Our fertiliser and gypsum customers still stack 50 kg sacks by hand at the end of the bagging line, and they can't keep people on that job. I'd like us to offer a bag palletizing gantry robot with its own short infeed table, which flattens each lumpy sack and presents it for picking. We'd sell about sixty a year. The sacks are woven and dusty, up to 50 kg, and about 600 x 400 x 120 mm once flat. They go in crossed layers on 1,200 x 1,000 mm pallets, 120 mm high, up to 1.6 m above the floor. It has to manage 350 sacks an hour.

The halls are tight: 4.5 x 2.5 m of floor including the pallet, and 4.2 m of headroom. A forklift fetches the pallet from the front and mustn't have to steer round anything. Robot and infeed together should stay under 1,200 kg, because small trucks unload them. The site gives us three-phase 380 V, air at 6 bar and a concrete floor that takes M16 anchors. The control cabinet stands apart, and the site builds the safety fence. Emergency stop is to IEC 60204-1, category 1, and a sack in the gripper has to stay there when someone hits the button or the power fails.

Remember what we are: a steel fabrication shop that saws, cuts and welds. Our own mill is too small for big frames, so those go out to a gantry mill, and each trip has to count. We don't cut gears or pour castings.

# The design

**What a 50 kg sack asks of the axes**

A sack lying on smooth fingers slides at about 2 m/s² (friction 0.2), so that is the ramp for every move. At 350 an hour a cycle may last 10.3 s. The worst sack goes to the far end of the first layer: up 0.9 s, across 1.86 m in 2.2 s, down 1.4 s, open 0.5 s, and the same back, about 10.0 s in all. That needs about 1.2 m/s along the pallet and 0.8 m/s of lift.

I estimate 150 kg for carriage, arm and hood, 30 for the trolley, 35 for the gripper and 220 for the mast. With a sack, 265 kg is lifted and 485 kg travels.

**Keeping the front open for the forklift**

A full portal over the pallet carries the load between two runways, but it puts posts and a second pair of rails where the forklift comes in. I choose one upright frame behind the pallet, a mast that travels along it, and a cantilever arm.

The price is overturning. With the arm out, the load makes about 4.0 kN m about the middle of the feet. The machine's 8.2 kN acts only 150 mm from the foot's front edge, so at rest the rear anchors hold (4.0 - 8.2 x 0.15) / 0.268 = 10 kN. The frame must never run unanchored.

The frame is 2,700 long and 1,650 high, of 200 x 150 x 5 tube with a 200 x 100 x 5 middle post. Even that narrower post, taking all 4.0 kN m alone, sees 26 MPa. The travel rails lie at 220 and 1,620 mm, so their 1,400 mm spread turns the overhanging load into about 2.5 kN a rail.

**Mast and arm**

The mast is two 120 x 60 x 5 posts with size 30 rails 400 apart. At full reach, 115 kg at 1.49 m and the arm at about 0.75 m give 2.8 kN m. The carriage's blocks stand 260 apart, so each takes 5.4 kN at rest and about 7 kN in the ramps, against a dynamic rating of about 38 kN for this size.

The arm is two 120 x 60 x 4 tubes. Trolley, gripper and sack bend it by 1,128 N x 1,430³ / (3 x 210,000 x 5.1 million), about 1 mm, at 19 MPa.

**Lifting without a heavy counterweight**

A ball screw loses first. At 20 mm lead, 830 mm/s needs 2,500 rpm, and a 32 mm screw 2 m long whips at roughly 1,000. A 10B chain (breaking load 22.2 kN) on 21 teeth does it, driven by a 3 kW servo through a 20:1 worm reducer: 9.5 x 20 / 0.0533, less a fifth for the worm, is 2,850 N.

Holding takes 265 x 9.81 = 2,600 N, but hoisting at 2 m/s² takes 3,130 N. So part of the weight is balanced, by about 1,400 N. In iron that is 140 kg, which would add 280 N to the travel drive's 970 N and pass its rated 1,200 N. An air cylinder of 63 mm bore at 4.2 bar pulls about 1,200 N and weighs about 20 kg with its receiver. It breathes into that receiver, of 20 litres, so its pull stays within 1,200 to 1,600 N. It stands at the mast's head and ends at 3,810 mm.

**Travel, reach and turn**

| Axis | Needs | Drive gives, rated |
|---|---|---|
| Travel | 485 x 2 = 970 N | 1.5 kW, 10:1, module 3 rack: 1,200 N, 1.18 m/s |
| Reach | 115 x 2 = 230 N | 0.75 kW, 10:1, 8M belt: 550 N, 1.28 m/s |
| Turn | about 4 kg m² x 2 / 0.3 = 27 N m | 0.4 kW, 80:1: 90 N m, 225°/s |

The reach servo stands at the arm's root, where its mass costs least moment. The turn spindle runs in two 6208 bearings and is hollow, bore 24, so one air hose and one signal lead go down its middle and twist instead of winding up. Shock absorbers of 620 J end the travel; the moving mast carries ½ x 485 x 1.18² = 338 J, and the drive's peak of 3,600 N adds 180 J over the 50 mm stroke.

**Fingers under a dusty sack**

Suction leaks on woven, dusty cloth. Two jaws of five fingers reach under the sack, so the table must let them in: six 60 mm rollers at 115 pitch, with side plates notched between them. The narrowest notch, in the chain guard, is 33 mm for a 15 mm finger.

With half the sack on the finger tips, 137 mm inside the pivot, a jaw needs 245 x 0.137 = 34 N m. A 50 mm cylinder at 6 bar on a 61 mm arm gives 72. A closed-centre valve traps the air at a stop or when the power fails, so the jaws stay shut; how long, against leaks, is to be tested. Fingers are laser-cut S355; half a sack on one tip gives about 50 MPa at the weakest section, the lower screw hole in the shank.

**Flattening on the way in**

Six driven 70 mm square rollers on a 7° slope knead the sack while a 210 mm drum presses on it. They turn at 48 rpm, about 0.22 m/s, so a 600 mm sack passes in under 3 s. The drum hangs on a threaded eye bolt that sets the gap, and falls back on a polyurethane cushion.

**Sixty a year from a welding shop**

At this volume nothing justifies dies or castings. Structure is sawn S235 tube, flat and channel; plates are laser or plasma cut; the hood is 1.5 mm sheet. The turn spindle, its housing and the lift shaft are turned; plain shafts are sawn from bright bar.

Welding pulls the frames out of true by more than a rail accepts. So rails and rack sit on welded pads whose seats, shoulders and threads are machined afterwards, together with the mast's saddles and the carriage's block seats. That is the gantry mill's job, one trip for each frame after its last weld. Rails, rack, gears, reducers, servos, chains, belt, cylinders and bearings are bought.

**Lines that must follow four axes**

Cable chains run low behind the frame, beside the mast, and under the hood. All four lines into the arm part at bulkhead couplings, so the hood lifts off after eighteen screws.

**Assembly and service**

Weld, machine and paint first. Anchor the frame, fit rails and rack, then bolt on the mast. The travel drive follows, with a peel shim that sets 0.1 mm of backlash. Then come lift drive, arm, chain and balancer, gripper, cables and hood. The conveyor is built aside. The lift chain's idler has 14.7 mm of slot left for tensioning.

**Check against the brief**

- 50 kg sack: met. With the balancer pulling 1,200 N, hoisting takes 3,130 - 1,200 = 1,930 N of 2,850. Without it, holding alone takes 2,600 N plus the catch's weight, to be checked once the catch is chosen and the arm weighed.
- 350 an hour: to be tested. The worst sack takes about 10.0 s on paper, 360 an hour, and that is with ramps right at the sliding limit.
- Pallet and 1.6 m stack: met. Shut fingers hang at 1,813 mm at the top. The price is a drop: about 100 mm onto a bare pallet, and about 160 mm beside a sack that already lies there, because the opening fingers must pass over it. How squarely the sacks then lie needs a trial.
- Floor: met, 4.07 x 2.24 m of 4.5 x 2.5, and about 2.3 m deep when the open jaws turn over the farthest sack. Headroom: met, 3.81 m of 4.2.
- Forklift access: met, nothing stands in front of the pallet while the arm is parked over the table.
- Mass: 955 kg of 1,200 by estimate, without the catch, to be weighed.
- Supply: met, 380 V, 6 bar.
- Anchors: twelve M16. Their pull in the ramps has to be worked out and set against what the site's floor bears.
- Dust: not shown. The guides have double wipers and the spindle sealed bearings, but rack and lift chain run open; their wear must be tested before release.
- Emergency stop: designed for category 1. The longest ramp, that of the reach axis, takes 0.64 s, and torque goes off after 0.7 s. Stopping and sack holding are to be tested, above all when the power fails, because the brakes then stop the travel harder than 2 m/s². At that the sack slides and can leave the fingers, so holding it through a power failure is not met: before release, a back-up supply in the cabinet must carry drives, brakes and controller through the same ramps as an emergency stop. Its size has to be worked out.

Trade-offs I accept:

- The roller bed and the back of the flattener's chain guard are open, and the travel, lift and reach drives can be touched. The site's fence must take in the conveyor too; until the buyer confirms that, this hazard stays open.
- Near the mast, open jaws could hit the carriage; a switch and the controller keep them shut there.
- Laser-cut edges need breaking by hand, and M6 x 25 and M6 x 30 cap screws can be mixed up.

One I don't accept: there is one lift chain. If it breaks, the balancer only slows the fall, and the arm can come down on a fitter. Before release the carriage needs a catch that grips the mast when the chain breaks; its grip has to be worked out, and its mass comes on top of the 265 kg lifted. The model doesn't yet have this catch or the back-up supply.

design.py (build123d, millimetres) builds the pieces and their assembly, and ends with product, the parts list, where each made piece names the folder of its shop programs. Its other words: bodies: what moves as one, the first standing still; joins: how the copies of a body hold; joints: a tree, each at 0 in the pose drawn; stops: copies that meet at the end of a range; loops: pins that close a linkage; couples: gears, screws, belts and cables; cables: drawn only; order: each copy with the way it comes from, and how far; show: about six seconds of the product at work; stands: false if it is held, hung or bolted down; mounted: what a wall, door or bench holds; yearly: how many are made in a year; spec: the ratings, loads, sizes and flows of such a product; drives: what moves each axis; tools: tool points with their payload. Part 1 of 6:

FILE: design.py
"""Single-column bag palletizer with its pick table and sack flattener."""

import math
from functools import cache

from build123d import *


RIGHT, LEFT, BACK, FRONT, UP, DOWN = (1, 0, 0), (-1, 0, 0), (0, 1, 0), (0, -1, 0), (0, 0, 1), (0, 0, -1)
BOTH = (-1, 1)

# Metric fasteners, class 8.8 or better; all are set with medium thread locker
PITCH = {5: 0.8, 6: 1, 8: 1.25, 10: 1.5, 12: 1.75, 16: 2}
CLEAR = {5: 5.5, 6: 6.6, 8: 9, 10: 11, 12: 13.5, 16: 17.5}
CAP_HEAD = {5: (8.5, 4), 6: (10, 5), 8: (13, 6), 10: (16, 8), 12: (18, 10)}  # diameter, socket
HEX_HEAD = {6: (10, 4), 8: (13, 5.3), 10: (16, 6.4), 12: (18, 7.5), 16: (24, 10)}  # across flats, height
NUT_H = {6: 5.2, 10: 8.4, 12: 10.8, 16: 14.8}
WASHER = {10: (10.5, 20, 2), 12: (13, 24, 2.5), 16: (17, 30, 3)}
VENT_D = 6

# Profile rails and their blocks, catalogue sizes 30 (flanged) and 25
RAIL = {30: dict(w=28, h=26, pitch=80, screw=8, sink=(14, 12)), 25: dict(w=23, h=22, pitch=60, screw=6, sink=(11, 9))}
BLOCK_H, BLOCK_L, BLOCK_W = 42, 98, 90
BLOCK_HOLES = [(i * 26, j * 36) for i in BOTH for j in BOTH]
SLIM_BLOCK_H, SLIM_BLOCK_L, SLIM_BLOCK_W = 40, 84, 48
SLIM_BLOCK_HOLES = [(i * 17.5, j * 17.5) for i in BOTH for j in BOTH]
PAD_W, PAD_T, SHOULDER = 40, 12, 4  # the rails' seats and datum shoulders are milled and tapped once the pads are welded on
PAD_END, TRAVEL_PADS, LIFT_PADS, REACH_PADS = 30, (11, 12, 11), (13, 13), (11, 11)  # each pad is in lengths of so many holes
BUFFER_D, LIFT_BUFFER_H, REACH_BUFFER_H = 50, 40, 30
SWITCH_D, SWITCH_L, SWITCH_GAP = 12, 60, 3  # M12 x 1 barrel

TRAVEL, LIFT, REACH, TURN, JAW = (-2100, 100), (-400, 1200), (-875, 170), (-180, 180), (-35, 25)

# Mast: y = 0 is the seat of its rails
POST_W, POST_D, POST_T = 60, 120, 5
RAIL_X = 200
MAST_Z0, MAST_Z1 = 110, 2325
MAST_BACK = PAD_T + POST_D
MAST_GAP = 2 * RAIL_X - POST_W
LIFT_RAIL_L = 2060
TIE_W, TIE_T = 60, 20
SWITCH_TIE_Z, MIDDLE_TIE_Z, CYLINDER_TIE_Z, TOP_TIE_Z = 470, 1238, 2038, 2190
TIE_PAD, TIE_PAD_X, TIE_PAD_HOLES = (40, 60, 8), -50, [(-5, s * 11) for s in BOTH]
HEAD_T, HEAD_BACK, HEAD_NOTCH = 15, 215, 62
HEAD_GUSSET_X, GUSSET_T = 80, 10
UPPER_SADDLE_Z = (1567, 1717)
LOWER_SADDLE_Z, IDLER_TIE_Z, IDLER_TIE_W, IDLER_SLOT = (MAST_Z0, 270), 320, 80, (38, 18)
TRAVEL_BLOCK_X, SADDLE_T, SADDLE_RIB = 110, 23, (20, 5)  # the saddles stand proud of the posts, to be faced; the rib hangs on the upper blocks
SADDLE_Y = MAST_BACK - TIE_T + SADDLE_T
JACK_W, JACK_T, JACK_L = 30, 15, 50  # the screw that tensions the lift chain

# Frame
FRAME_L, FRAME_H, FRAME_X = 2700, 1650, -1035
TUBE_W, TUBE_D, TUBE_T, MIDDLE_POST_W = 150, 200, 5, 100
FRAME_FRONT = SADDLE_Y + BLOCK_H + PAD_T
FRAME_Y, FRAME_BACK = FRAME_FRONT + TUBE_D / 2, FRAME_FRONT + TUBE_D
POST_XS = [FRAME_X + k * (FRAME_L - TUBE_W) / 2 for k in (-1, 0, 1)]
LOW_BEAM_Z = 175
FOOT_W, FOOT_T, ANCHOR_D = 300, 20, 20
ANCHORS = [(i * 118, j * 118) for i in BOTH for j in BOTH]  # for the site's M16 floor anchors
TRAVEL_RAIL_L, TRAVEL_RAIL_ZS = FRAME_L, (220, 1620)
STRIKER_L, STRIKER_W, STRIKER_AT = 40, 45, (-80, 350)  # under the travel drive's shelf
STOP_W, STOP_H, STOP_T, STOP_SET = 70, 42, 25, 20  # hold the shock absorbers on the top beam
SHOCK_D, SHOCK_L, SHOCK_BODY, SHOCK_RING = 33, 189, 108, (39.6, 6.4)  # M33 x 1.5, stroke 50
TRAVEL_SWITCH, FLAG_L, FLAG_W, FLAG_LEAD = (30, 185), 80, 14, 10  # a flag at each end of the stroke
EARTH_AT, PLUG_EARTH_X, EARTH_LUG_T, EARTH_LUG_L = (-65, -115), 110, 1, 18

# Travel drive: module 3 rack and pinion
MODULE, PINION_TEETH, RACK_TEETH = 3, 25, 260
RACK_W, RACK_Y, RACK_PAD_T, RACK_PAD_YS, RACK_HOLE_Y = 29, FRAME_FRONT + 14, 10, (-6, 22), 9
RACK_L = RACK_TEETH * MODULE * math.pi
RACK_HOLES = [RACK_L * (k + 0.5) / 20 for k in range(20)]
PINION_X, PINION_Y = 30, RACK_Y + RACK_W - MODULE + MODULE * PINION_TEETH / 2
RACK_X0 = PINION_X - 241 * MODULE * math.pi
SHELF_T, SHELF_Z, SHELF_X, SHELF_BACK, SHELF_SINK = 20, 1695, (-110, 165), FRAME_BACK + 129, (17.5, 11)
SHIM_T = 1  # peeled until the pinion has 0.1 of backlash all along the rack
SHELF_FRONT = SADDLE_Y + SHIM_T
SHELF_SCREW_XS = [55 * (k - 1.5) for k in range(4)]
DUCT_X, DUCT_W, DUCT_D, DUCT_T, DUCT_FOOT_T = -50, 60, 80, 3, 6

# Servos: IEC flanges 130, 80 and 60. Reducers: planetary sizes 120 and 90, worm size 090
SERVO = {130: dict(spigot=110, circle=145, screw=8, shaft=22, key=6, out=55, flange=12),
         80: dict(spigot=70, circle=90, screw=6, shaft=19, key=6, out=35, flange=8),
         60: dict(spigot=50, circle=70, screw=5, shaft=14, key=5, out=30, flange=7)}
TRAVEL_MOTOR_L, LIFT_MOTOR_L, REACH_MOTOR_L, TURN_MOTOR_L = 245, 300, 140, 120  # each with its brake
PLANETARY = {120: dict(body=115, spigot=80, circle=100, screw=10, shaft=25, key=8, shoulder=9, out=47),
             90: dict(body=90, spigot=68, circle=80, screw=6, shaft=22, key=6, shoulder=10, out=46)}
TRAVEL_GEAR_L, REACH_GEAR_L, TURN_GEAR_L, SPIGOT_PLAY = 142, 90, 110, 0.04
SPIGOT_SEAT, SHAFT_HOLE, REDUCER_SINK = 4, 46, (11, 6.5)  # the size 90 reducers sit in a recess
TRAVEL_RATIO, LIFT_RATIO, REACH_RATIO, TURN_RATIO = 10, 20, 10, 50
WORM_FOOT, WORM_OFFSET, WORM_FLANGE, WORM_W, WORM_BORE = 103, 90, 130, 140, 35
HUB_WALL, HUB_SCREW_Z, KEY_HOLE_D = 8, 14, 7  # the input hubs' set screws, and the holes that reach them
WORM_FEET = [(i * 55, j * 45) for i in BOTH for j in BOTH]

# Lift drive: ISO 606 10B chain on 21 teeth
CHAIN_10B = dict(pitch=15.875, roller=10.16, inner=9.65, plate=14.7, width=19.6)
CHAIN_08B = dict(pitch=12.7, roller=8.51, inner=7.75, plate=11.8, width=17)
LIFT_TEETH, LIFT_PITCHES = 21, 133.5  # between the centres; the chain ends in two inner links, and the comb spans the pitch between them
LIFT_R = CHAIN_10B["pitch"] / 2 / math.sin(math.pi / LIFT_TEETH)
SPROCKET_X, SPROCKET_Y, WORM_Y = -100, 30, 135
SPROCKET_Z = MAST_Z1 + HEAD_T + WORM_FOOT
IDLER_Z = SPROCKET_Z - LIFT_PITCHES * CHAIN_10B["pitch"]
SPROCKET_L, COLLAR_D, COLLAR_L, END_PLAY = 29, 45, 10.5, 0.5
WHEEL_KEY, SPROCKET_KEY = (35, 70), (WORM_W + 7, 32)  # start along the shaft, length; DIN 6885 10 x 8
KEY_W, KEY_H, KEYWAY_DEPTH = 10, 8, 5
LIFT_KEYWAYS = [(WHEEL_KEY[0], sum(WHEEL_KEY)), (SPROCKET_KEY[0] - KEY_W / 2, sum(SPROCKET_KEY) + KEY_W)]
LIFT_WASHER_D, LIFT_WASHER_T = 70, 6
AXLE_D, JOURNAL_D, STUD_L = 30, 20.01, 42  # journals k5 for 6204 bearings
AXLE_FLATS, AXLE_FLATS_Z, AXLE_HOLE, LIFT_SHAFT_HOLE = 24, (12, 32), 23, 36

# Balance cylinder, bore 63
CYLINDER_X, CYLINDER_Y, CYLINDER_Z, CYLINDER_W, CYLINDER_CAP = 90, 5, 2060, 75, 33
CYLINDER_HOLES = [(i * 28, j * 28) for i in BOTH for j in BOTH]
BRACKET_W, BRACKET_T, BRACKET_SCREW_X = 96, 8, 28
LIFT_BUFFER_Y, SPARE_STROKE, CYLINDER_NOSE = 72, 25, 14  # the piston has this much left when a buffer is touched
RECEIVER_D, RECEIVER_L, RECEIVER_Y, RECEIVER_Z, RECEIVER_PORT_Y = 200, 700, FRAME_BACK + 114, 1200, -55  # takes the air that the piston pushes out
STRAP_W, STRAP_T, STRAP_SCREW_Z, RECEIVER_PAD_T = 40, 4, 375, 12
LUG_T, LUG_W, LUG_BACK = 20, 60, 92
LUG_Z = CYLINDER_Z - BRACKET_T - LIFT_BUFFER_H - LIFT[1] - LUG_T

# Carriage and arm
CARRIAGE_W, CARRIAGE_H, CARRIAGE_T, CARRIAGE_Z, LIFT_BLOCK_Z = 500, 380, 20, 920, 130
SEAT_CUT, SEAT_PLAY = 2, 3  # the blocks' seats are milled after welding; the left one's shoulder is the datum
CARRIAGE_BACK = SEAT_CUT - BLOCK_H
CARRIAGE_FRONT = CARRIAGE_BACK - CARRIAGE_T
CARRIAGE_SEATS = [(-CARRIAGE_W / 2, BLOCK_W / 2 - RAIL_X), (RAIL_X - BLOCK_W / 2 - SEAT_PLAY, CARRIAGE_W / 2)]
SPARE_HOLES = [(x, -133 + s * z) for x in (45, 125) for z in (22, 46) for s in BOTH]
CLAMP_Z, CLAMP_H, CLAMP_T = 950, 100, 8
CLAMP_SPACER, COMB_BACK, COMB_H, COMB_SEATS = (14, 2.5, 25), 10, 21.5, 6
CLAMP_HOLES = [(i * 20, j * 32) for i in BOTH for j in BOTH]
BEAM_W, BEAM_H, BEAM_T, BEAM_L, BEAM_X, BEAM_Z0 = 60, 120, 4, 1512, 110, 975
BEAM_Z1, ARM_W = BEAM_Z0 + BEAM_H, 2 * BEAM_X + BEAM_W
NOSE_Y, NOSE_T = CARRIAGE_FRONT - BEAM_L, 10
ARM_GUSSET = (162, 110)
REACH_RAIL_L, REACH_RAIL_Y, SLIM_PAD_W, SLIM_PAD_T = 1320, -240, 35, 10

# Hood
HOOD_L, HOOD_H, HOOD_R, HOOD_T, HOOD_BACK, HOOD_Z = 1520, 388, 280, 1.5, -120, 1075
HOOD_BAR_W, HOOD_BAR_T, STRIP_T = 20, 8, 2
HOOD_W = ARM_W + 2 * HOOD_BAR_T  # inside
HOOD_SCREWS = [160 + 150 * k for k in range(9)]  # from the hood's back
HOOD_HOLE, HOOD_HOLE_D = (50, 75), 40
HOOD_REST, HOOD_REST_YS = (6, 30, 4), (-1552, -240)  # the hood stands on these while its screws are out

# Reach drive: 8M belt, 30 wide, on 32 teeth
PULLEY_X, PULLEY_Y, PULLEY_SPAN, PULLEY_TEETH, BELT_PITCH, BELT_W, BELT_T = 92, -185, 1400, 32, 8, 30, 3
PULLEY_R = PULLEY_TEETH * BELT_PITCH / 2 / math.pi
BELT_R, BELT_Z, PULLEY_W = 40, 1193, 36
STAND_Z, STAND_T, STAND_X, STAND_FRONT, WALL_T = 1214, 12, (-45, 140), -290, 10
WALL_Y = HOOD_BACK - 2
COUPLING_Z, COUPLING_H, COUPLING_DS = 1131, 68, (18, 14, 14, 18)  # all four lines are parted here, so that the hood comes off
COUPLING_HOLES = [(y, z) for z in (15, -19) for y in (63, 28)]
LEDGE_W, LEDGE_T, SLIDE_D, SLIDE_T, SLIDE_BOLT_X, SLIDE_TRAVEL = 80, 20, 36, 25, 28, 10
DRAW_LUG, DRAW_SCREW_X, DRAW_HOLE = (50, 10), 15, 26  # two screws draw the slide out and tension the belt
REACH_ZONE, SWITCH_OVERLAP = 90, 20  # the switch is made from here to the buffer: the open jaws would reach the carriage

# Trolley and turn unit
HEAD_Y = -615
TROLLEY_W, TROLLEY_Y, TROLLEY_T, TROLLEY_BLOCK_YS = 270, (-70, 145), 15, (-3, 103)
TROLLEY_STEP = (50, -48)  # its front corners pass the belt's idler
TROLLEY_Z = BEAM_Z1 + SLIM_PAD_T + SLIM_BLOCK_H
CROSS_Y, REAR_BUFFER_Z = HEAD_Y + REACH[1] + TROLLEY_Y[1] + REACH_BUFFER_H, TROLLEY_Z - 10
REACH_SWITCH_Y = HEAD_Y + REACH_ZONE + TROLLEY_Y[1]
BELT_BLOCK_L, BELT_BLOCK_H, BELT_BLOCK_T, BELT_BLOCK_Y = 65, 66, 25, 4
BELT_BLOCK_X = PULLEY_X - BELT_R - BELT_T - BELT_BLOCK_T / 2
BELT_CLAMP_HOLES = [(i * 25, j * 21) for i in BOTH for j in BOTH]
BELT_BLOCK_FEET = (-11, 11)
TURN_MODULE, TURN_TEETH, TURN_FACE, TURN_MESH_Z = 2, (30, 48), 20, TROLLEY_Z - 33  # pinion and wheel; the spindle is hollow for the hose and the signal lead
TURN_GEAR_Y = TURN_MODULE * sum(TURN_TEETH) / 2
CASE_W, CASE_Y, CASE_H, CASE_CHAMFER, CASE_FLOOR, CASE_POCKETS = 120, (-60, TROLLEY_Y[1]), 40, 20, 5, (70, 104)
CASE_SCREWS, CASE_DOWELS, CASE_DOWEL_HOLE = [(s * 45, 128) for s in BOTH], [(s * 48, 80) for s in BOTH], 6.03
CASE_Z = TROLLEY_Z - CASE_H
HOUSING_D, HOUSING_L, HOUSING_FLANGE, HOUSING_FLANGE_T, HOUSING_CIRCLE = 104, 115, 138, 12, 120
PILOT_D, PILOT_PLAY, PILOT_H, SEAL_D, SEAL_H, SEAL_SEAT = 92, 0.1, 3, 72, 8, 10
BIG_BEARING = (40, 80, 18)  # 6208
SMALL_BEARING, SMALL_SEAT = (20, 47, 14), 46.98  # 6204, pressed into an N7 bore
SPACER_L, CIRCLIP_T, CIRCLIP_GROOVE, GROOVE_W, LOCK_NUT_H = 56, 2.5, 83.5, 2.65, 9  # DIN 472 80, KM8
FLANGE_D, FLANGE_T, FLANGE_Z, FLANGE_CIRCLE, FLANGE_BORE, FLANGE_PILOT = 150, 15, 950, 125, 45, 5
FLANGE_DOWEL, DOWEL_HOLE = (0, -45), 8.03
SEAL_TRACK, SEAT_D, SPINDLE_RELIEF, SPINDLE_NOSE = 50, 40.01, 37.6, 36  # the seat is k5
BEARING_Z = CASE_Z - HOUSING_L + SEAL_SEAT
WHEEL_Z = BEARING_Z + 2 * BIG_BEARING[2] + SPACER_L
SPINDLE_TOP, SPINDLE_BORE, PINION_SCREW_Z = TROLLEY_Z + TROLLEY_T + 4, 24, TROLLEY_Z - 6
TURN_KEY, TURN_KEY_Z = (12, 8, 28), WHEEL_Z + 6  # DIN 6885 A

# Gripper; a jaw is drawn from its pivot, x outward and y up the fingers' shanks
PIVOT_Y, PIVOT_Z, JAW_LEAN = 170, 865, 47
GRIP_W, GRIP_L, GRIP_T, CHEEK_T = 160, 456, 12, 15
FINGERS, FINGER_PITCH, FINGER_T = 5, 115, 15
SHANK_X, SHANK_TOP, KNEE_Y, TINE_L, TINE_Y = (-14, 10), -42, (-232, -205), 185, (-218, -210)
BAR_W, BAR_T, BAR_L, BAR_YS = 30, 15, 490, (-60, -155)
BUSH_D, BUSH_FLANGE, BUSH_FLANGE_T, SHAFT_D, JAW_SHAFT_D = 25, 32, 3, 20, 19.96
LEVER_T, LEVER_W, HUB_D, PIN_D, PIN_L = 15, 20, 44, 6, 40
LEVER_X = GRIP_W / 2 + BUSH_FLANGE_T + 0.5 + LEVER_T / 2
CRANK_L, CRANK_T, CRANK_X, CRANK_ANGLE = 70, 12, 135, 95
RAM_PIVOT, RAM_STROKE, RAM_W, CLEVIS_PIN_D, FORK_W = (-370, 65), 70, 62, 14, 32
OUTRIGGER_H, OUTRIGGER_T = 38, 12
SACK_SENSOR_Y, GRIP_BOX_Y, VALVE_Y = -105, -150, 175
BOX_SCREW_X, BOX_PORTS, BOX_H = 50, [14 * (k - 2.5) for k in range(6)], 22  # bus in, four twin channels, bus out
VALVE_SCREW_X, VALVE_H = 20, 30

# Cable chains: the span between the two runs, the links in the bend, and the degrees that a link can swing
WIDE_CHAIN = dict(span=202, bend=7, swing=33, width=96, height=38, side=10, screw=31)
SLIM_CHAIN = dict(span=146, bend=5, swing=42, width=52, height=30, side=7, screw=12)
CHAIN_END_L, CHAIN_SCREW_X, CHAIN_BAR, CHAIN_FLOAT = 55, 42, 4, 1
TRAY_W, TRAY_H, TRAY_T, TRAY_L, TRAY_Y, TRAY_Z = 136, 20, 2, 1325, FRAME_BACK + 70, 278  # two lengths, butted on the middle arm
TRAY_ARM_W, TRAY_ARM_T, TRAY_ARM_L, TRAY_SCREW_X, TRAY_SCREW_Y = 40, 6, 140, 10, 54
TRAVEL_LOOP_X, LIFT_LOOP_X, LIFT_LOOP_Z, REACH_LOOP_X = 250, 284, 1770, -98
BACKING_X, BACKING_Z, BACKING_T, BACKING_SCREW_ZS = (180, 335), (765, 1950), 3, (850, 1350, 1850)
CARRIER_X, CARRIER_Z, CARRIER_T = (222, 335), (1005, 1118), 8
LOOP_SET, CARRIER_SPACER = 30, (20, 4, 32)  # the lift's cable chain stands this far forward, clear of the servo's plugs
ARM_TRAY_Y, ARM_TRAY_X, ARM_TRAY_Z, ARM_TRAY_LIP, THIN_T = (-1530, -260), (-147.5, -66), 1183, 20, 3
TRAY_STAY_YS, TRAY_STAY_SCREW = (-1500, -960, -290), 10
TRAY_STAY_RELIEF, TRAY_STAY_HEAD, TRAY_STAY_HOLE = 4, 15, 13  # the trolley passes under the stays' heads
RISER_X, RISER_Y, RISER_W, RISER_FOOT, RISER_KEY_HOLE = -58, 82, 50, -28, 7
PANEL_W, PANEL_H, PANEL_T, PANEL_X, PANEL_Z = 400, 300, 8, -2490, 530  # beyond the mast's travel and its overrun
MAIN_BOX_X, MAIN_BOX_HOLES, AIR_UNIT_X = 50, [(i * 70, j * 125) for i in BOTH for j in BOTH], -135
STATION, STATION_SCREW, STATION_GLAND, STATION_PLATE, STATION_Y, STATION_Z = (70, 70, 55), 43, 20, (70, 110, 8), 330, 1100  # emergency stop
LINE_XS, LINE_YS, LINE_DS, LINE_SCREW_X = (139, 153), (74, 90), (10, 7, 8, 10), 120  # the four lines to the arm
REGULATOR_AT, MAST_BOX_AT, ARM_BOX_AT, AIR_SCREW = (105, TRAY_Y - 81), (70, TRAY_Y + 36), (-25, -178), 35

# Conveyor; widths are measured from its middle
CONVEYOR_Y, CONVEYOR_X, HALF_W = -660, (-355, 1285), 290
CHANNEL_H, CHANNEL_W, CHANNEL_T, CHANNEL_Z = 80, 45, 5, 345
LEG_W, LEG_T, LEG_Y, TRESTLE_L, TRESTLE_XS = 40, 3, 230, 700, (-115, 920)
SIDE_T, SIDE_X, NOTCH_Z = 6, (-362, 377), 555
SIDE_BOLTS, TIE_ROD_BOLTS, BOSS_D = [(-316, 405), (52, 385), (312, 385)], [(-237, 468), (112, 468)], 25
ROLLER_D, ROLLER_T, ROLLER_L, ROLLER_Z, DISC_T, PICK_SHAFT_D = 60, 3, 530, 610, 5, 25
ROLLER_XS = [FINGER_PITCH * (k - FINGERS / 2) for k in range(FINGERS + 1)]
CUP_D, CUP_L, CUP_HOLE = 64, 18, 32
CUP_SPIGOT, CUP_SEAT, CUP_FLOAT = 40, 47.03, 1  # bored after welding; the 6204s slide in them
SHAFT_SLEEVE, SHAFT_WASHER = (25, 2, 12), (10.5, 30, 2.5)
PHOTOCELL = (-185, 665)
STOP_CELL = (ROLLER_XS[0], PHOTOCELL[1])  # stops the sack under the gripper
SMALL_TEETH, SQUARE_TEETH, MOTOR_TEETH, HUB_L = 14, 15, 12, 20
SMALL_R, SQUARE_R, MOTOR_R = (CHAIN_08B["pitch"] / 2 / math.sin(math.pi / teeth) for teeth in (SMALL_TEETH, SQUARE_TEETH, MOTOR_TEETH))
PICK_CHAIN_Y, PICK_MOTOR, IDLER_RING = 312, (291, 472), (12, 18.3, 18)  # 228 links
PICK_IDLERS = [(FINGER_PITCH * (k - 2), 513) for k in range(FINGERS)] + [(ROLLER_XS[0], 468)]
PICK_GUARD_R, PICK_GUARD_W, PICK_GUARD_Z, GUARD_SPACER = 41, 36, CHANNEL_Z + CHANNEL_H, (12, 2)  # closed all round
GUARD_STRIP = FINGER_PITCH - 2 * PICK_GUARD_R
PICK_GUARD_X = ROLLER_XS[-1] + PICK_GUARD_R + GUARD_STRIP
GUARD_SCREWS = [(ROLLER_XS[0], 550), (ROLLER_XS[-1], 550), (-190, 462), (190, 462)]
GEARMOTOR_HOLES = [(i * 37, j * 37) for i in BOTH for j in BOTH]
GEARMOTOR_LS, GEARMOTOR_TRAVEL = (245, 205), 14  # the pick table's has a brake; slots tension the chains
PLUG_AT, PLUG_SCREW = (-100, 465), 45
SLOPE, SLOPE_END, SQUARES, SQUARE_PITCH = 7, (1205, 491), 6, 10.5 * CHAIN_08B["pitch"]  # a loop of 36 links joins each roller to the next
SQUARE_W, SQUARE_L, TRANSFER_D = 70, 480, 75
SQUARE_TURNS = (10, 40, 25, 55, 0, 30)
PILLOW_H, PILLOW_BOLT, PILLOW_FOOT, PILLOW_Y = 33.3, 47.5, 14, 266  # UCP204
OVAL_BOLT, OVAL_FOOT = 45, 11  # UCFL204
SQUARE_FLANGE, SQUARE_FLANGE_BOLTS = 86, [(i * 32, j * 32) for i in BOTH for j in BOTH]  # UCF204
COLLAR_END, COLLAR_SCREW_Z = 20, 15.5  # their inner rings
SLOPE_RAIL_X, SLOPE_RAIL_W, SLOPE_RAIL_T, WEDGE_X = (-865, 75), 45, 10, (385, 1275)
WEDGE_Y = PILLOW_Y + SLOPE_RAIL_W / 2 - SIDE_T
FLAT_MOTOR, SHORT_CHAIN_Y, LOOP_YS = (476, 476), 303, (343, 321)
SQUARE_KEY, SQUARE_KEY_DEPTH, SQUARE_KEY_YS = (6, 20), 3.5, (sum(LOOP_YS) / 2, SHORT_CHAIN_Y - 6)  # DIN 6885 A 6 x 6
GUARD_R, GUARD_W, GUARD_T, TAB_DROP = 45, 46, 2, 65
GUARD_GAP = (170, 24, 8)  # the rim's back edge is notched for the motor's chain from this angle to this far along its underside, so deep
COVER_W, COVER_GAP, COVER_WINDOW = 30, 4, 28  # the cover of the motor's chain clears the motor's screws; the sprocket's hub shuts its window
COVER_WRAP, COVER_LEGS, COVER_STEP = 170, (106, 34), 14  # its rim wraps the motor's sprocket, ends in two legs at the fence post, and narrows so far from the roller
STAY_W, STAY_D, STAY_T, STAY_XS, STAY_TOP, PORTAL_TOP = 40, 20, 3, (605, 1135), 690, 980
SPARE_HOLE_Z = 686
STOP_POST_X, STOP_POST_TOP = CONVEYOR_X[1] - STAY_D / 2, 900  # for the second emergency stop
SLEEVE_D, SLEEVE_T = 16, 2.5  # keep the bolts from crushing the posts
SWING_Z, SWING_L, SWING_DROOP, SWING_Y, SWING_T, SWING_LIFT = 896, 327, 16, 232, 10, 8
DRUM_D, DRUM_L, DRUM_T = 210, 450, 3
BRACE_X, BRACE_W, EYE_AT, EYE_T = -165, 30, (-178, 50), 14
TONGUE_L, TONGUE_T, CUSHION = 234, 15, (12.5, 28, 8)  # the drum falls back on a cushion
FENCE_X, FENCE_Z, FENCE_H, FENCE_LIP, FENCE_T, FENCE_Y, FENCE_STUD_L = (-640, -60), 55, 60, 20, 2, 215, 110
FLARE_L, FLARE_ANGLE, LIP_SET = 130, 15, 7  # leads the sack in

# Pallet and sacks
PALLET_L, PALLET_W, PALLET_H, PALLET_AT = 1200, 1000, 120, (-1460, -950)
SACK_L, SACK_W, SACK_H = 600, 400, 120


# ---------------------------------------------------------------- features

def at(x, y, z, up=UP, along=None):
    """A place whose z points up that way and whose x points along."""
    return Location(Plane((x, y, z), along or (BACK if up in (LEFT, RIGHT) else RIGHT), up))


def sin(degrees):
    return math.sin(math.radians(degrees))


def cos(degrees):
    return math.cos(math.radians(degrees))


def circle_of(d, count=4, start=45):
    return [(d / 2 * cos(start + 360 * k / count), d / 2 * sin(start + 360 * k / count)) for k in range(count)]


def level(points, z=0):
    return [(x, y, z) for x, y in points]


def boss(d, length, way, *starts, mode=Mode.ADD):
    with Locations(*[Plane(p, z_dir=way) for p in starts]):
        Cylinder(d / 2, length, align=(Align.CENTER, Align.CENTER, Align.MIN), mode=mode)


def holes(d, depth, way, *mouths):
    boss(d, depth, way, *mouths, mode=Mode.SUBTRACT)


def block(xs, ys, zs, mode=Mode.ADD):
    with Locations((sum(xs) / 2, sum(ys) / 2, sum(zs) / 2)):
        Box(abs(xs[1] - xs[0]), abs(ys[1] - ys[0]), abs(zs[1] - zs[0]), mode=mode)


def wide(w, middle=0):
    return middle - w / 2, middle + w / 2


def corners(xs, ys):
    return [(xs[0], ys[0]), (xs[1], ys[0]), (xs[1], ys[1]), (xs[0], ys[1])]


def outline(points, radius=0, plane=Plane.XY):
    """A sketch through these corners, rounded by radius."""
    area = sum(a[0] * b[1] - a[1] * b[0] for a, b in zip(points, [*points[1:], points[0]]))
    with BuildSketch(plane) as sketch:
        Polygon(*(points if area > 0 else points[::-1]), align=None)
        if radius:
            fillet(sketch.vertices(), radius)
    return sketch.sketch


def turned(profile, mode=Mode.ADD):
    """Revolves a profile of (diameter, z) about z."""
    revolve(outline([(d / 2, z) for d, z in profile], plane=Plane.XZ), Axis.Z, mode=mode)


def ring_profile(bore, d, length, edge=0.5):
    return [(bore + 2 * edge, 0), (d - 2 * edge, 0), (d, edge), (d, length - edge), (d - 2 * edge, length),
            (bore + 2 * edge, length), (bore, length - edge), (bore, edge)]


def box_section(w, h, wall):
    """Hollow section across x, w along y."""
    with BuildSketch(Plane.YZ) as sketch:
        RectangleRounded(w, h, 2 * wall)
        RectangleRounded(w - 2 * wall, h - 2 * wall, wall, mode=Mode.SUBTRACT)
    return sketch.sketch


def folded(points, t, radius, plane):
    """The section of a strip folded through these points of its middle line."""
    with BuildSketch(plane) as sketch:
        with BuildLine():
            FilletPolyline(*points, radius=radius + t / 2)
        trace(line_width=t)
    return sketch.sketch


def rail_holes(size, length):
    pitch = RAIL[size]["pitch"]
    count = math.ceil(length / pitch - 0.01)
    return [(length - (count - 1) * pitch) / 2 + k * pitch for k in range(count)]


def slope_z(x, above=0):
    """Height at x of a line that lies above the square rollers' axes."""
    return SLOPE_END[1] + ((SLOPE_END[0] - x) * sin(SLOPE) + above) / cos(SLOPE)


def link_pitch(chain):
    return chain["span"] * sin(90 / chain["bend"])


WIDE_PITCH, SLIM_PITCH = link_pitch(WIDE_CHAIN), link_pitch(SLIM_CHAIN)
WIDE_SEAT, SLIM_SEAT = (chain["height"] / 2 + CHAIN_FLOAT for chain in (WIDE_CHAIN, SLIM_CHAIN))
TRAVEL_LINKS, LIFT_LINKS, REACH_LINKS = (43, 4), (21, 14), (4, 11)  # links on the fixed and on the moving run, as drawn
TRAVEL_CHAIN_X = TRAVEL_LOOP_X - TRAVEL_LINKS[0] * WIDE_PITCH
TRAVEL_CHAIN_Z = TRAY_Z + TRAY_T + WIDE_SEAT
DUCT_FOOT_Z = TRAVEL_CHAIN_Z + WIDE_CHAIN["span"] + WIDE_SEAT
DUCT_SCREW_X = TRAVEL_LOOP_X - TRAVEL_LINKS[1] * WIDE_PITCH - CHAIN_SCREW_X
LIFT_CHAIN_Y, LIFT_CHAIN_Z = MAST_BACK - LOOP_SET - WIDE_SEAT, LIFT_LOOP_Z - LIFT_LINKS[0] * WIDE_PITCH
CARRIER_SCREW_Z = LIFT_LOOP_Z - LIFT_LINKS[1] * WIDE_PITCH - CHAIN_SCREW_X
REACH_CHAIN_Y = HEAD_Y + RISER_Y - CHAIN_SCREW_X - (REACH_LINKS[1] - REACH_LINKS[0]) * SLIM_PITCH
REACH_CHAIN_Z = ARM_TRAY_Z + SLIM_SEAT
RISER_H = ARM_TRAY_Z + SLIM_CHAIN["span"] - TROLLEY_Z - TROLLEY_T

TRAY_BOLTS = [(x - FRAME_X + TRAY_SCREW_X, s * TRAY_SCREW_Y) for x in POST_XS[1:] for s in BOTH]
TRAY_STAY_X = PAD_T / 2 - HOOD_W / 2
ARM_TRAY_BOLTS = [(TRAY_STAY_X, y + s * TRAY_STAY_SCREW) for y in TRAY_STAY_YS for s in BOTH]
TRAVEL_BOLTS = [(s * TRAVEL_BLOCK_X + a, b) for s in BOTH for a, b in BLOCK_HOLES]
CARRIAGE_BOLTS = [(i * RAIL_X + b, j * LIFT_BLOCK_Z + a) for i in BOTH for j in BOTH for a, b in BLOCK_HOLES]
CARRIER_BOLTS = [(x, z) for x, z in CARRIAGE_BOLTS if x > RAIL_X and z > 0]
TROLLEY_BOLTS = [(i * BEAM_X + a, y + b) for i in BOTH for y in TROLLEY_BLOCK_YS for a, b in SLIM_BLOCK_HOLES]
RISER_BOLTS = [(RISER_X + RISER_FOOT + 12, RISER_Y + s * 14) for s in BOTH]
FLANGE_BOLTS = circle_of(FLANGE_CIRCLE, 6, 30)
FINGER_XS = [FINGER_PITCH * (k - FINGERS // 2) for k in range(FINGERS)]
PILLOW_BOLTS = [-k * SQUARE_PITCH + s * PILLOW_BOLT for k in range(SQUARES + 1) for s in BOTH]
CRANK_TIP = (CRANK_L * cos(CRANK_ANGLE), CRANK_L * sin(CRANK_ANGLE))
RAM_L = math.dist(CRANK_TIP, RAM_PIVOT)
RAM_SHUT = math.dist((CRANK_L * cos(CRANK_ANGLE + JAW[1]), CRANK_L * sin(CRANK_ANGLE + JAW[1])), RAM_PIVOT)
HANGER_X = STAY_XS[1] + EYE_AT[0] * cos(SWING_DROOP) - EYE_AT[1] * sin(SWING_DROOP)
HANGER_Z = SWING_Z + EYE_AT[0] * sin(SWING_DROOP) + EYE_AT[1] * cos(SWING_DROOP)


# ---------------------------------------------------------------- frame

def tube(w, h, wall, length, vent=True):
    """A length of hollow section along x, with a vent for the welder."""
    with BuildPart() as part:
        extrude(box_section(w, h, wall), length)
        if vent:
            holes(VENT_D, wall, UP, (30, 0, -h / 2))
    return part.part


def shell(d, wall, length):
    with BuildPart() as part:
        with BuildSketch():
            Circle(d / 2)
            Circle(d / 2 - wall, mode=Mode.SUBTRACT)
        extrude(amount=length / 2, both=True)
    return part.part


def pad(w, t, length, tap, xs):
    """A bright flat along x with a row of tapped holes."""
    with BuildPart() as part:
        block((0, length), wide(w), (0, t))
        holes(tap, t, DOWN, *[(x, 0, t) for x in xs])
    return part.part


def seat(ys, t, length, tap, xs, shoulder):
    """A pad along x with a datum shoulder at that y. Its holes run on into the tube's wall."""
    with BuildPart() as part:
        block((0, length), ys, (0, t))
        block((0, length), (ys[0], shoulder), (t, t + SHOULDER))
        holes(tap, t, DOWN, *[(x, 0, t) for x in xs])
    return part.part


def rail_seat(size, w, t, count):
    xs = [PAD_END + k * RAIL[size]["pitch"] for k in range(count)]
    return seat(wide(w), t, xs[-1] + PAD_END, RAIL[size]["screw"], xs, -RAIL[size]["w"] / 2)


def plate(points, t, *patterns, radius=0):
    """A cut plate on z = 0; each pattern is a diameter and its centres."""
    with BuildPart() as part:
        extrude(outline(points, radius), t)
        for d, centres in patterns:
            holes(d, t, UP, *level(centres))
    return part.part


@cache
def make_top_beam():
    length = FRAME_L - TUBE_W
    with BuildPart() as part:
        extrude(box_section(TUBE_W, TUBE_D, TUBE_T), FRAME_L / 2, both=True)
        for s in BOTH:
            split(bisect_by=Plane((s * length / 2, 0, 0), z_dir=(-s, 1, 0)))
        holes(VENT_D, TUBE_T, UP, (0, 0, -TUBE_D / 2))
    return part.part


@cache
def make_frame_post():
    with BuildPart() as part:
        extrude(box_section(TUBE_W, TUBE_D, TUBE_T), FRAME_H - FOOT_T)
        split(bisect_by=Plane((FRAME_H - FOOT_T - TUBE_W / 2, 0, 0), z_dir=(-1, 1, 0)))
        holes(VENT_D, TUBE_T, BACK, (30, -TUBE_W / 2, 0))
    return part.part


@cache
def make_low_beam():
    return tube(TUBE_W, TUBE_D, TUBE_T, FRAME_L - 2 * TUBE_W)


@cache
def make_middle_post():
    return tube(MIDDLE_POST_W, TUBE_D, TUBE_T, FRAME_H - TUBE_W - LOW_BEAM_Z - TUBE_W / 2)


@cache
def make_middle_stub():
    return tube(MIDDLE_POST_W, TUBE_D, TUBE_T, LOW_BEAM_Z - TUBE_W / 2 - FOOT_T)


@cache
def make_foot():
    return plate(corners(wide(FOOT_W), wide(FOOT_W)), FOOT_T, (ANCHOR_D, ANCHORS), radius=10)


@cache
def make_travel_pad():
    return rail_seat(30, PAD_W, PAD_T, TRAVEL_PADS[0])


@cache
def make_middle_pad():
    return rail_seat(30, PAD_W, PAD_T, TRAVEL_PADS[1])


@cache
def make_rack_pad():
    return seat([y - RACK_HOLE_Y for y in RACK_PAD_YS], RACK_PAD_T, RACK_L / 2, 8, RACK_HOLES[:len(RACK_HOLES) // 2], -RACK_HOLE_Y)


@cache
def make_end_stop():
    return plate(corners(wide(STOP_W), wide(STOP_H)), STOP_T, (SHOCK_D, [(0, 0)]))


@cache
def make_home_flag():
    with BuildPart() as part:
        block((0, FLAG_L), wide(FLAG_W), (0, FLAG_W))
    return part.part


@cache
def make_tray_arm():
    with BuildPart() as part:
        w, t = TRAY_ARM_W, TRAY_ARM_T
        extrude(outline([(0, 0), (w, 0), (w, t), (t, t), (t, w), (0, w)], plane=Plane.YZ), TRAY_ARM_L)
        holes(6, t, UP, *[(TRAY_Y - FRAME_BACK + i * TRAY_SCREW_Y, w / 2 + j * TRAY_SCREW_X, 0) for i in BOTH for j in BOTH])
    return part.part


TRAY_SECTION = [(s * (TRAY_W - TRAY_T) / 2, z) for s, z in ((-1, TRAY_H), (-1, TRAY_T / 2), (1, TRAY_T / 2), (1, TRAY_H))]


@cache
def make_cable_tray():
    t = TRAY_T
    with BuildPart() as part:
        extrude(folded(TRAY_SECTION, t, t, Plane.YZ), TRAY_L, dir=RIGHT)
        holes(CLEAR[6], t, UP, *level(TRAY_BOLTS))
        holes(CLEAR[6], t, UP, *[(FRAME_X - TRAVEL_CHAIN_X + CHAIN_SCREW_X, s * WIDE_CHAIN["screw"], 0) for s in BOTH])
    return part.part


@cache
def make_connector_panel():
    return plate(corners(wide(PANEL_W), wide(PANEL_H)), PANEL_T, (6, [(MAIN_BOX_X + x, y) for x, y in MAIN_BOX_HOLES]),
                 (6, [(AIR_UNIT_X + s * AIR_SCREW, AIR_SCREW) for s in BOTH] + [EARTH_AT]), radius=8)


@cache
def make_stop_plate():
    w, h, t = STATION_PLATE
    return plate(corners(wide(w), wide(h)), t, (6, [(0, s * STATION_SCREW) for s in BOTH]))


# ---------------------------------------------------------------- mast

@cache
def make_mast_post():
    with BuildPart() as part:
        extrude(box_section(POST_W, POST_D, POST_T), MAST_Z1 - MAST_Z0)
        holes(5, POST_T, UP, *[(z - MAST_Z0, 0, -POST_D / 2) for z in BACKING_SCREW_ZS])
    return part.part


@cache
def make_lift_pad():
    return rail_seat(30, PAD_W, PAD_T, LIFT_PADS[0])


def tie(tap, xs):
    with BuildPart() as part:
        block(wide(MAST_GAP), wide(TIE_W), (0, TIE_T))
        holes(tap, TIE_T, UP, *[(x, 0, 0) for x in xs])
    return part.part


@cache
def make_mast_tie():
    return tie(6, [LINE_SCREW_X])


@cache
def make_tie_pad():
    w, h, t = TIE_PAD
    return plate(corners(wide(w), wide(h)), t, (6, TIE_PAD_HOLES))


@cache
def make_switch_tie():
    return tie(SWITCH_D, [CYLINDER_X])


@cache
def make_cylinder_tie():
    return tie(10, [CYLINDER_X + s * BRACKET_SCREW_X for s in BOTH])


@cache
def make_upper_saddle():
    z = TRAVEL_RAIL_ZS[1]
    with BuildPart() as part:
        block(wide(MAST_GAP), [h - z for h in UPPER_SADDLE_Z], (0, SADDLE_T))
        block(wide(MAST_GAP), (BLOCK_W / 2, BLOCK_W / 2 + SADDLE_RIB[0]), (-SADDLE_RIB[1], 0))
        holes(CLEAR[10], SADDLE_T, UP, *level(TRAVEL_BOLTS), *[(x, SHELF_Z + SHELF_T / 2 - z, 0) for x in SHELF_SCREW_XS])
        holes(6, SADDLE_T, UP, (LINE_SCREW_X, 0, 0))
    return part.part


@cache
def make_lower_saddle():
    z = TRAVEL_RAIL_ZS[0]
    return plate(corners(wide(MAST_GAP), [h - z for h in LOWER_SADDLE_Z]), SADDLE_T, (CLEAR[10], TRAVEL_BOLTS), (SWITCH_D, [(TRAVEL_SWITCH[0], TRAVEL_SWITCH[1] - z)]))


@cache
def make_idler_tie():
    with BuildPart() as part:
        with BuildSketch():
            Rectangle(MAST_GAP, IDLER_TIE_W)
            with Locations((SPROCKET_X, 0)):
                SlotOverall(*IDLER_SLOT, rotation=90, mode=Mode.SUBTRACT)  # tensions the chain
        extrude(amount=TIE_T)
    return part.part


@cache
def make_jack_lug():
    return plate(corners(wide(JACK_W), wide(JACK_W)), JACK_T, (10, [(0, 0)]))


@cache
def make_striker():
    with BuildPart() as part:
        block(wide(STRIKER_L), wide(STRIKER_W), (0, SHELF_Z - FRAME_H - 5))
    return part.part


@cache
def make_mesh_shim():
    """Drops in over the slackened screws."""
    with BuildPart() as part:
        with BuildSketch():
            Rectangle(SHELF_SCREW_XS[-1] - SHELF_SCREW_XS[0] + 55, SHELF_T + 2)
            with Locations(*[(x, -SHELF_T / 2) for x in SHELF_SCREW_XS]):
                SlotCenterToCenter(SHELF_T, CLEAR[10], rotation=90, mode=Mode.SUBTRACT)
        extrude(amount=SHIM_T)
    return part.part


@cache
def make_buffer_ledge():
    return plate(corners(wide(LUG_W), (-BUFFER_D / 2, MAST_BACK - TIE_T - LIFT_BUFFER_Y)), LUG_T, (10, [(0, 0)]))


@cache
def make_head_plate():
    outer, inner = RAIL_X + POST_W / 2, MAST_GAP / 2
    shape = [(-outer, PAD_T), (-inner, PAD_T), (-inner, HEAD_NOTCH), (inner, HEAD_NOTCH), (inner, PAD_T), (outer, PAD_T),
             (outer, MAST_BACK), (inner - 60, HEAD_BACK), (-outer + 20, HEAD_BACK), (-outer, HEAD_BACK - 20)]
    return plate(shape, HEAD_T, (CLEAR[12], [(SPROCKET_X + x, WORM_Y + y) for x, y in WORM_FEET]), radius=8)


@cache
def make_head_gusset():
    depth, height = HEAD_BACK - MAST_BACK - 5, MAST_Z1 - TOP_TIE_Z + 20
    return plate([(0, 0), (0, -height), (12, -height), (12, -75), (depth, -10), (depth, 0)], GUSSET_T)


@cache
def make_travel_shelf():
    size = PLANETARY[120]
    with BuildPart() as part:
        with BuildSketch() as sketch:
            add(outline(corners([x - PINION_X for x in SHELF_X], (SHELF_FRONT - PINION_Y, SHELF_BACK - PINION_Y))))
            fillet(sketch.vertices().group_by(Axis.Y)[-1], 8)
            with Locations((DUCT_X - PINION_X, TRAY_Y - PINION_Y)):
                RectangleRounded(DUCT_W - 2 * DUCT_T, DUCT_D - 2 * DUCT_T, 10, mode=Mode.SUBTRACT)
            Circle((size["spigot"] + SPIGOT_PLAY) / 2, mode=Mode.SUBTRACT)
        extrude(amount=SHELF_T)
        holes(CLEAR[10], SHELF_T, UP, *level(circle_of(size["circle"])))
        holes(*SHELF_SINK, UP, *level(circle_of(size["circle"])))
        holes(10, 30, BACK, *[(x - PINION_X, SHELF_FRONT - PINION_Y, SHELF_T / 2) for x in SHELF_SCREW_XS])
        holes(6, SHELF_T, UP, *[(REGULATOR_AT[0] + s * AIR_SCREW - PINION_X, REGULATOR_AT[1] - PINION_Y, 0) for s in BOTH])
        holes(5, SHELF_T, UP, *[(MAST_BOX_AT[0] + s * BOX_SCREW_X - PINION_X, MAST_BOX_AT[1] - PINION_Y, 0) for s in BOTH])
    return part.part


@cache
def make_cable_duct():
    return tube(DUCT_D, DUCT_W, DUCT_T, SHELF_Z - DUCT_FOOT_Z - DUCT_FOOT_T, vent=False)


@cache
def make_receiver_pad():
    return plate(corners((TRAY_Y - DUCT_D / 2 + 14 - RECEIVER_Y, STRAP_W / 2), wide(PAD_W)), RECEIVER_PAD_T, (8, [(0, 0)]))


@cache
def make_duct_foot():
    with BuildPart() as part:
        with BuildSketch():
            add(outline(corners((-DUCT_W / 2 - 8, DUCT_SCREW_X - DUCT_X + 20), wide(100)), 5))
            RectangleRounded(DUCT_W - 2 * DUCT_T, DUCT_D - 2 * DUCT_T, DUCT_T, mode=Mode.SUBTRACT)
        extrude(amount=DUCT_FOOT_T)
        holes(6, DUCT_FOOT_T, UP, *[(DUCT_SCREW_X - DUCT_X, s * WIDE_CHAIN["screw"], 0) for s in BOTH])
    return part.part


PINION_WASHER = ring_profile(9, 34, 4)


@cache
def make_pinion_washer():
    with BuildPart() as part:
        turned(PINION_WASHER)
    return part.part


BACKING_STEP = POST_W / 2 + BACKING_T

BACKING_SECTION = [(x, y + BACKING_T / 2) for x, y in ((BACKING_X[0] - RAIL_X, 0), (BACKING_STEP, 0), (BACKING_STEP, -LOOP_SET), (BACKING_X[1] - RAIL_X, -LOOP_SET))]


@cache
def make_chain_backing():
    with BuildPart() as part:
        extrude(folded(BACKING_SECTION, BACKING_T, BACKING_T, Plane.XY), BACKING_Z[1] - BACKING_Z[0], dir=UP)
        holes(CLEAR[5], BACKING_T, BACK, *[(0, 0, z - BACKING_Z[0]) for z in BACKING_SCREW_ZS])
        holes(CLEAR[6], BACKING_T, BACK, *[(LIFT_LOOP_X - RAIL_X + s * WIDE_CHAIN["screw"], -LOOP_SET, LIFT_CHAIN_Z - CHAIN_SCREW_X - BACKING_Z[0]) for s in BOTH])
    return part.part


@cache
def make_bracket_shelf():
    return plate(corners(wide(BRACKET_W), (-CYLINDER_W / 2 - 1, MAST_BACK - TIE_T - CYLINDER_Y)), BRACKET_T, (41, [(0, 0)]),
                 (CLEAR[8], CYLINDER_HOLES), (10, [(0, LIFT_BUFFER_Y - CYLINDER_Y)]), radius=3)


@cache
def make_bracket_back():
    drop = CYLINDER_Z - BRACKET_T - CYLINDER_TIE_Z
    return plate(corners(wide(BRACKET_W), (-TIE_W / 2 - 12, drop)), BRACKET_T, (CLEAR[10], [(s * BRACKET_SCREW_X, 0) for s in BOTH]))


@cache
def make_bracket_cheek():
    return plate([(0, 0), (-130, 0), (-130, -6), (-10, -56), (0, -56)], BRACKET_T)


LIFT_SHAFT_L = WORM_W + COLLAR_L + SPROCKET_L
LIFT_SHAFT = [(0, END_PLAY), (WORM_BORE - 2, END_PLAY), (WORM_BORE - 0.02, END_PLAY + 1), (WORM_BORE - 0.02, WORM_W), (COLLAR_D, WORM_W),
              (COLLAR_D, WORM_W + COLLAR_L), (WORM_BORE - 0.02, WORM_W + COLLAR_L), (WORM_BORE - 0.02, LIFT_SHAFT_L - END_PLAY - 1),
              (WORM_BORE - 2, LIFT_SHAFT_L - END_PLAY), (0, LIFT_SHAFT_L - END_PLAY)]


@cache
def make_lift_shaft():
    with BuildPart() as part:
        turned(LIFT_SHAFT)
        holes(12, LIFT_SHAFT_HOLE, UP, (0, 0, END_PLAY))
        holes(12, LIFT_SHAFT_HOLE, DOWN, (0, 0, LIFT_SHAFT_L - END_PLAY))
        with BuildSketch(Plane((WORM_BORE / 2 - KEYWAY_DEPTH, 0, 0), UP, RIGHT)):
            for start, end in LIFT_KEYWAYS:
                with Locations(((start + end) / 2, 0)):
                    SlotOverall(end - start, KEY_W)
        extrude(amount=COLLAR_D, mode=Mode.SUBTRACT)
    return part.part


LIFT_WASHER = ring_profile(13, LIFT_WASHER_D, LIFT_WASHER_T)


@cache
def make_lift_washer():
    with BuildPart() as part:
        turned(LIFT_WASHER)
    return part.part


def axle_profile(stud, stud_l, body_l, journal_l):
    """A stub axle: threaded stud with its relief below z = 0, body, bearing journal."""
    top, root = body_l + journal_l, stud - 3
    return [(0, -stud_l), (root, -stud_l), (stud, 1.5 - stud_l), (stud, -4), (root, -4), (root, 0), (AXLE_D, 0), (AXLE_D, body_l - 2),
            (AXLE_D - 4, body_l), (JOURNAL_D, body_l), (JOURNAL_D, top - 1), (JOURNAL_D - 2, top), (0, top)]


def axle(profile):
    with BuildPart() as part:
        turned(profile)
        holes(8, AXLE_HOLE, DOWN, (0, 0, profile[-1][1]))
        for s in BOTH:
            block((s * AXLE_FLATS / 2, s * AXLE_D), wide(AXLE_D), AXLE_FLATS_Z, Mode.SUBTRACT)
    return part.part


LIFT_AXLE = axle_profile(16, STUD_L, MAST_BACK - TIE_T - SPROCKET_Y - SMALL_BEARING[2] / 2, SMALL_BEARING[2] - 0.2)
REACH_AXLE = axle_profile(16, SLIDE_T - 2, BELT_Z - PULLEY_W / 2 - BEAM_Z1 - LEDGE_T - SLIDE_T, PULLEY_W)


@cache
def make_lift_axle():
    return axle(LIFT_AXLE)


# ---------------------------------------------------------------- carriage, arm and hood

@cache
def make_carriage_plate():
    with BuildPart() as part:
        extrude(outline(corners(wide(CARRIAGE_W), wide(CARRIAGE_H)), 3), CARRIAGE_T)
        for xs in CARRIAGE_SEATS:
            block(xs, wide(CARRIAGE_H), (0, SEAT_CUT), Mode.SUBTRACT)
        holes(CLEAR[10], CARRIAGE_T, UP, *level(CARRIAGE_BOLTS))
        holes(10, CARRIAGE_T, UP, *[(s * 175, -8, 0) for s in BOTH])  # M10 for the hoisting eyes
        holes(6, CARRIAGE_T, UP, *level(SPARE_HOLES))
    return part.part


@cache
def make_rod_lug():
    return plate(corners(wide(LUG_W), (CARRIAGE_BACK - CYLINDER_Y, LUG_BACK - CYLINDER_Y)), LUG_T, (CLEAR[16], [(0, 0)]))


@cache
def make_chain_lug():
    return plate(corners((CARRIAGE_BACK - SPROCKET_Y, 31), wide(CLAMP_H)), LUG_T, (8, CLAMP_HOLES))


@cache
def make_chain_comb():
    """Stands between the lift chain's side plates; three rollers of each chain end lie in its seats."""
    seat, line = CHAIN_10B["roller"] + 0.24, COMB_BACK + CHAIN_10B["plate"] / 2
    with BuildPart() as part:
        with BuildSketch():
            Rectangle(CLAMP_H, COMB_H, align=(Align.CENTER, Align.MIN))
            with Locations((0, line + seat / 2)), GridLocations(CHAIN_10B["pitch"], 0, COMB_SEATS, 1):
                SlotCenterToCenter(seat, seat, rotation=90, mode=Mode.SUBTRACT)
        extrude(amount=CLAMP_T)
    return part.part


@cache
def make_chain_clamp():
    """Keeps the chain in the comb."""
    return plate(corners(wide(62), wide(CLAMP_H)), CLAMP_T, (CLEAR[8], CLAMP_HOLES), radius=4)


@cache
def make_clamp_spacer():
    return shell(*CLAMP_SPACER)


@cache
def make_chain_carrier():
    return plate(corners([x - LIFT_LOOP_X for x in CARRIER_X], [z - CARRIER_SCREW_Z for z in CARRIER_Z]), CARRIER_T,
                 (CLEAR[10], [(x - LIFT_LOOP_X, CARRIAGE_Z + z - CARRIER_SCREW_Z) for x, z in CARRIER_BOLTS]),
                 (6, [(s * WIDE_CHAIN["screw"], 0) for s in BOTH]), radius=5)


@cache
def make_carrier_spacer():
    return shell(*CARRIER_SPACER)


@cache
def make_arm_beam():
    return tube(BEAM_W, BEAM_H, BEAM_T, BEAM_L)


@cache
def make_nose_plate():
    top, notch = BEAM_H / 2, [(45, 0), (45, -10), (-45, -10), (-45, 0)]  # passes the turn housing's flange
    return plate(corners(wide(ARM_W), wide(BEAM_H))[:3] + [(x, top + z) for x, z in notch] + [(-ARM_W / 2, top)], NOSE_T, (10, [(0, 0)]), radius=4)


@cache
def make_arm_gusset():
    length, height = ARM_GUSSET
    return plate([(0, 0), (-length, 0), (-length, -3), (-4, -height), (0, -height)], GUSSET_T)


@cache
def make_reach_pad():
    return rail_seat(25, SLIM_PAD_W, SLIM_PAD_T, REACH_PADS[0])


@cache
def make_hood_bar():
    return pad(HOOD_BAR_W, HOOD_BAR_T, HOOD_BACK - NOSE_Y, 6, HOOD_SCREWS)


@cache
def make_stand_wall():
    return plate(corners(wide(ARM_W - 10), (0, STAND_Z - BEAM_Z1)), WALL_T)


@cache
def make_cross_plate():
    half, top = BEAM_X - BEAM_W / 2, STAND_Z - BEAM_Z1
    shape = [(-half, 10 - BEAM_H), (half, 10 - BEAM_H), (half, -10), (42, 10), (42, top), (-30, top), (-30, 10), (-half, -10)]
    return plate(shape, WALL_T, (10, [(0, REAR_BUFFER_Z - BEAM_Z1)]))


@cache
def make_switch_bracket():
    return plate(corners(wide(30), (-14, STAND_FRONT + SWITCH_OVERLAP - REACH_SWITCH_Y)), WALL_T, (SWITCH_D, [(0, 0)]))


@cache
def make_coupling_plate():
    return plate(corners((0, 85), wide(COUPLING_H)), WALL_T, *[(d, [centre]) for d, centre in zip(COUPLING_DS, COUPLING_HOLES)])


def reducer_seat(y, t):
    """Cuts the seat of a size 90 reducer that stands on a plate."""
    size = PLANETARY[90]
    screws = [(a, y + b, 0) for a, b in circle_of(size["circle"])]
    holes(SHAFT_HOLE, t, UP, (0, y, 0))
    holes(size["spigot"] + SPIGOT_PLAY, SPIGOT_SEAT, DOWN, (0, y, t))
    holes(CLEAR[6], t, UP, *screws)
    holes(*REDUCER_SINK, UP, *screws)


@cache
def make_reach_shelf():
    with BuildPart() as part:
        extrude(outline(corners([x - PULLEY_X for x in STAND_X], (STAND_FRONT - PULLEY_Y, WALL_Y - PULLEY_Y)), 4), STAND_T)
        reducer_seat(0, STAND_T)
        holes(5, STAND_T, UP, *[(ARM_BOX_AT[0] - PULLEY_X, ARM_BOX_AT[1] - PULLEY_Y + s * BOX_SCREW_X, 0) for s in BOTH])
    return part.part


@cache
def make_idler_ledge():
    return plate(corners(wide(LEDGE_W), wide(SLIDE_D + SLIDE_TRAVEL)), LEDGE_T, (10, [(s * SLIDE_BOLT_X, 0) for s in BOTH]))


@cache
def make_idler_slide():
    """Carries the idler's axle; its slots tension the belt."""
    with BuildPart() as part:
        with BuildSketch():
            Rectangle(LEDGE_W, SLIDE_D)
            with GridLocations(2 * SLIDE_BOLT_X, 0, 2, 1):
                SlotCenterToCenter(SLIDE_TRAVEL, CLEAR[10], rotation=90, mode=Mode.SUBTRACT)
        extrude(amount=SLIDE_T)
        holes(16, SLIDE_T, UP, (0, 0, 0))
        holes(6, DRAW_HOLE, BACK, *[(s * DRAW_SCREW_X, -SLIDE_D / 2, SLIDE_T / 2) for s in BOTH])
    return part.part


@cache
def make_draw_lug():
    return plate(corners(wide(DRAW_LUG[0]), (-LEDGE_T - SLIDE_T / 2, SLIDE_T / 2)), DRAW_LUG[1], (CLEAR[6], [(s * DRAW_SCREW_X, 0) for s in BOTH]))


@cache
def make_reach_axle():
    return axle(REACH_AXLE)


@cache
def make_tray_stay():
    height = ARM_TRAY_Z - THIN_T - BEAM_Z1
    with BuildPart() as part:
        block(wide(PAD_T), wide(PAD_W), (0, height))
        block((PAD_T / 2 - TRAY_STAY_RELIEF, PAD_T / 2), wide(PAD_W), (0, height - TRAY_STAY_HEAD), Mode.SUBTRACT)
        holes(6, TRAY_STAY_HOLE, DOWN, *[(0, s * TRAY_STAY_SCREW, height) for s in BOTH])
    return part.part


ARM_TRAY_SECTION = [(0, -THIN_T / 2), *[(ARM_TRAY_X[1] - ARM_TRAY_X[0] - THIN_T / 2, z) for z in (-THIN_T / 2, ARM_TRAY_LIP)]]


@cache
def make_arm_tray():
    t, x0 = THIN_T, ARM_TRAY_X[0]
    with BuildPart() as part:
        extrude(folded(ARM_TRAY_SECTION, t, t, Plane.XZ), ARM_TRAY_Y[1] - ARM_TRAY_Y[0], dir=BACK)
        holes(CLEAR[6], t, DOWN, *[(x - x0, y - ARM_TRAY_Y[0], 0) for x, y in ARM_TRAY_BOLTS])
        holes(CLEAR[6], t, DOWN, *[(REACH_LOOP_X - x0 + s * SLIM_CHAIN["screw"], REACH_CHAIN_Y + CHAIN_SCREW_X - ARM_TRAY_Y[0], 0) for s in BOTH])
    return part.part
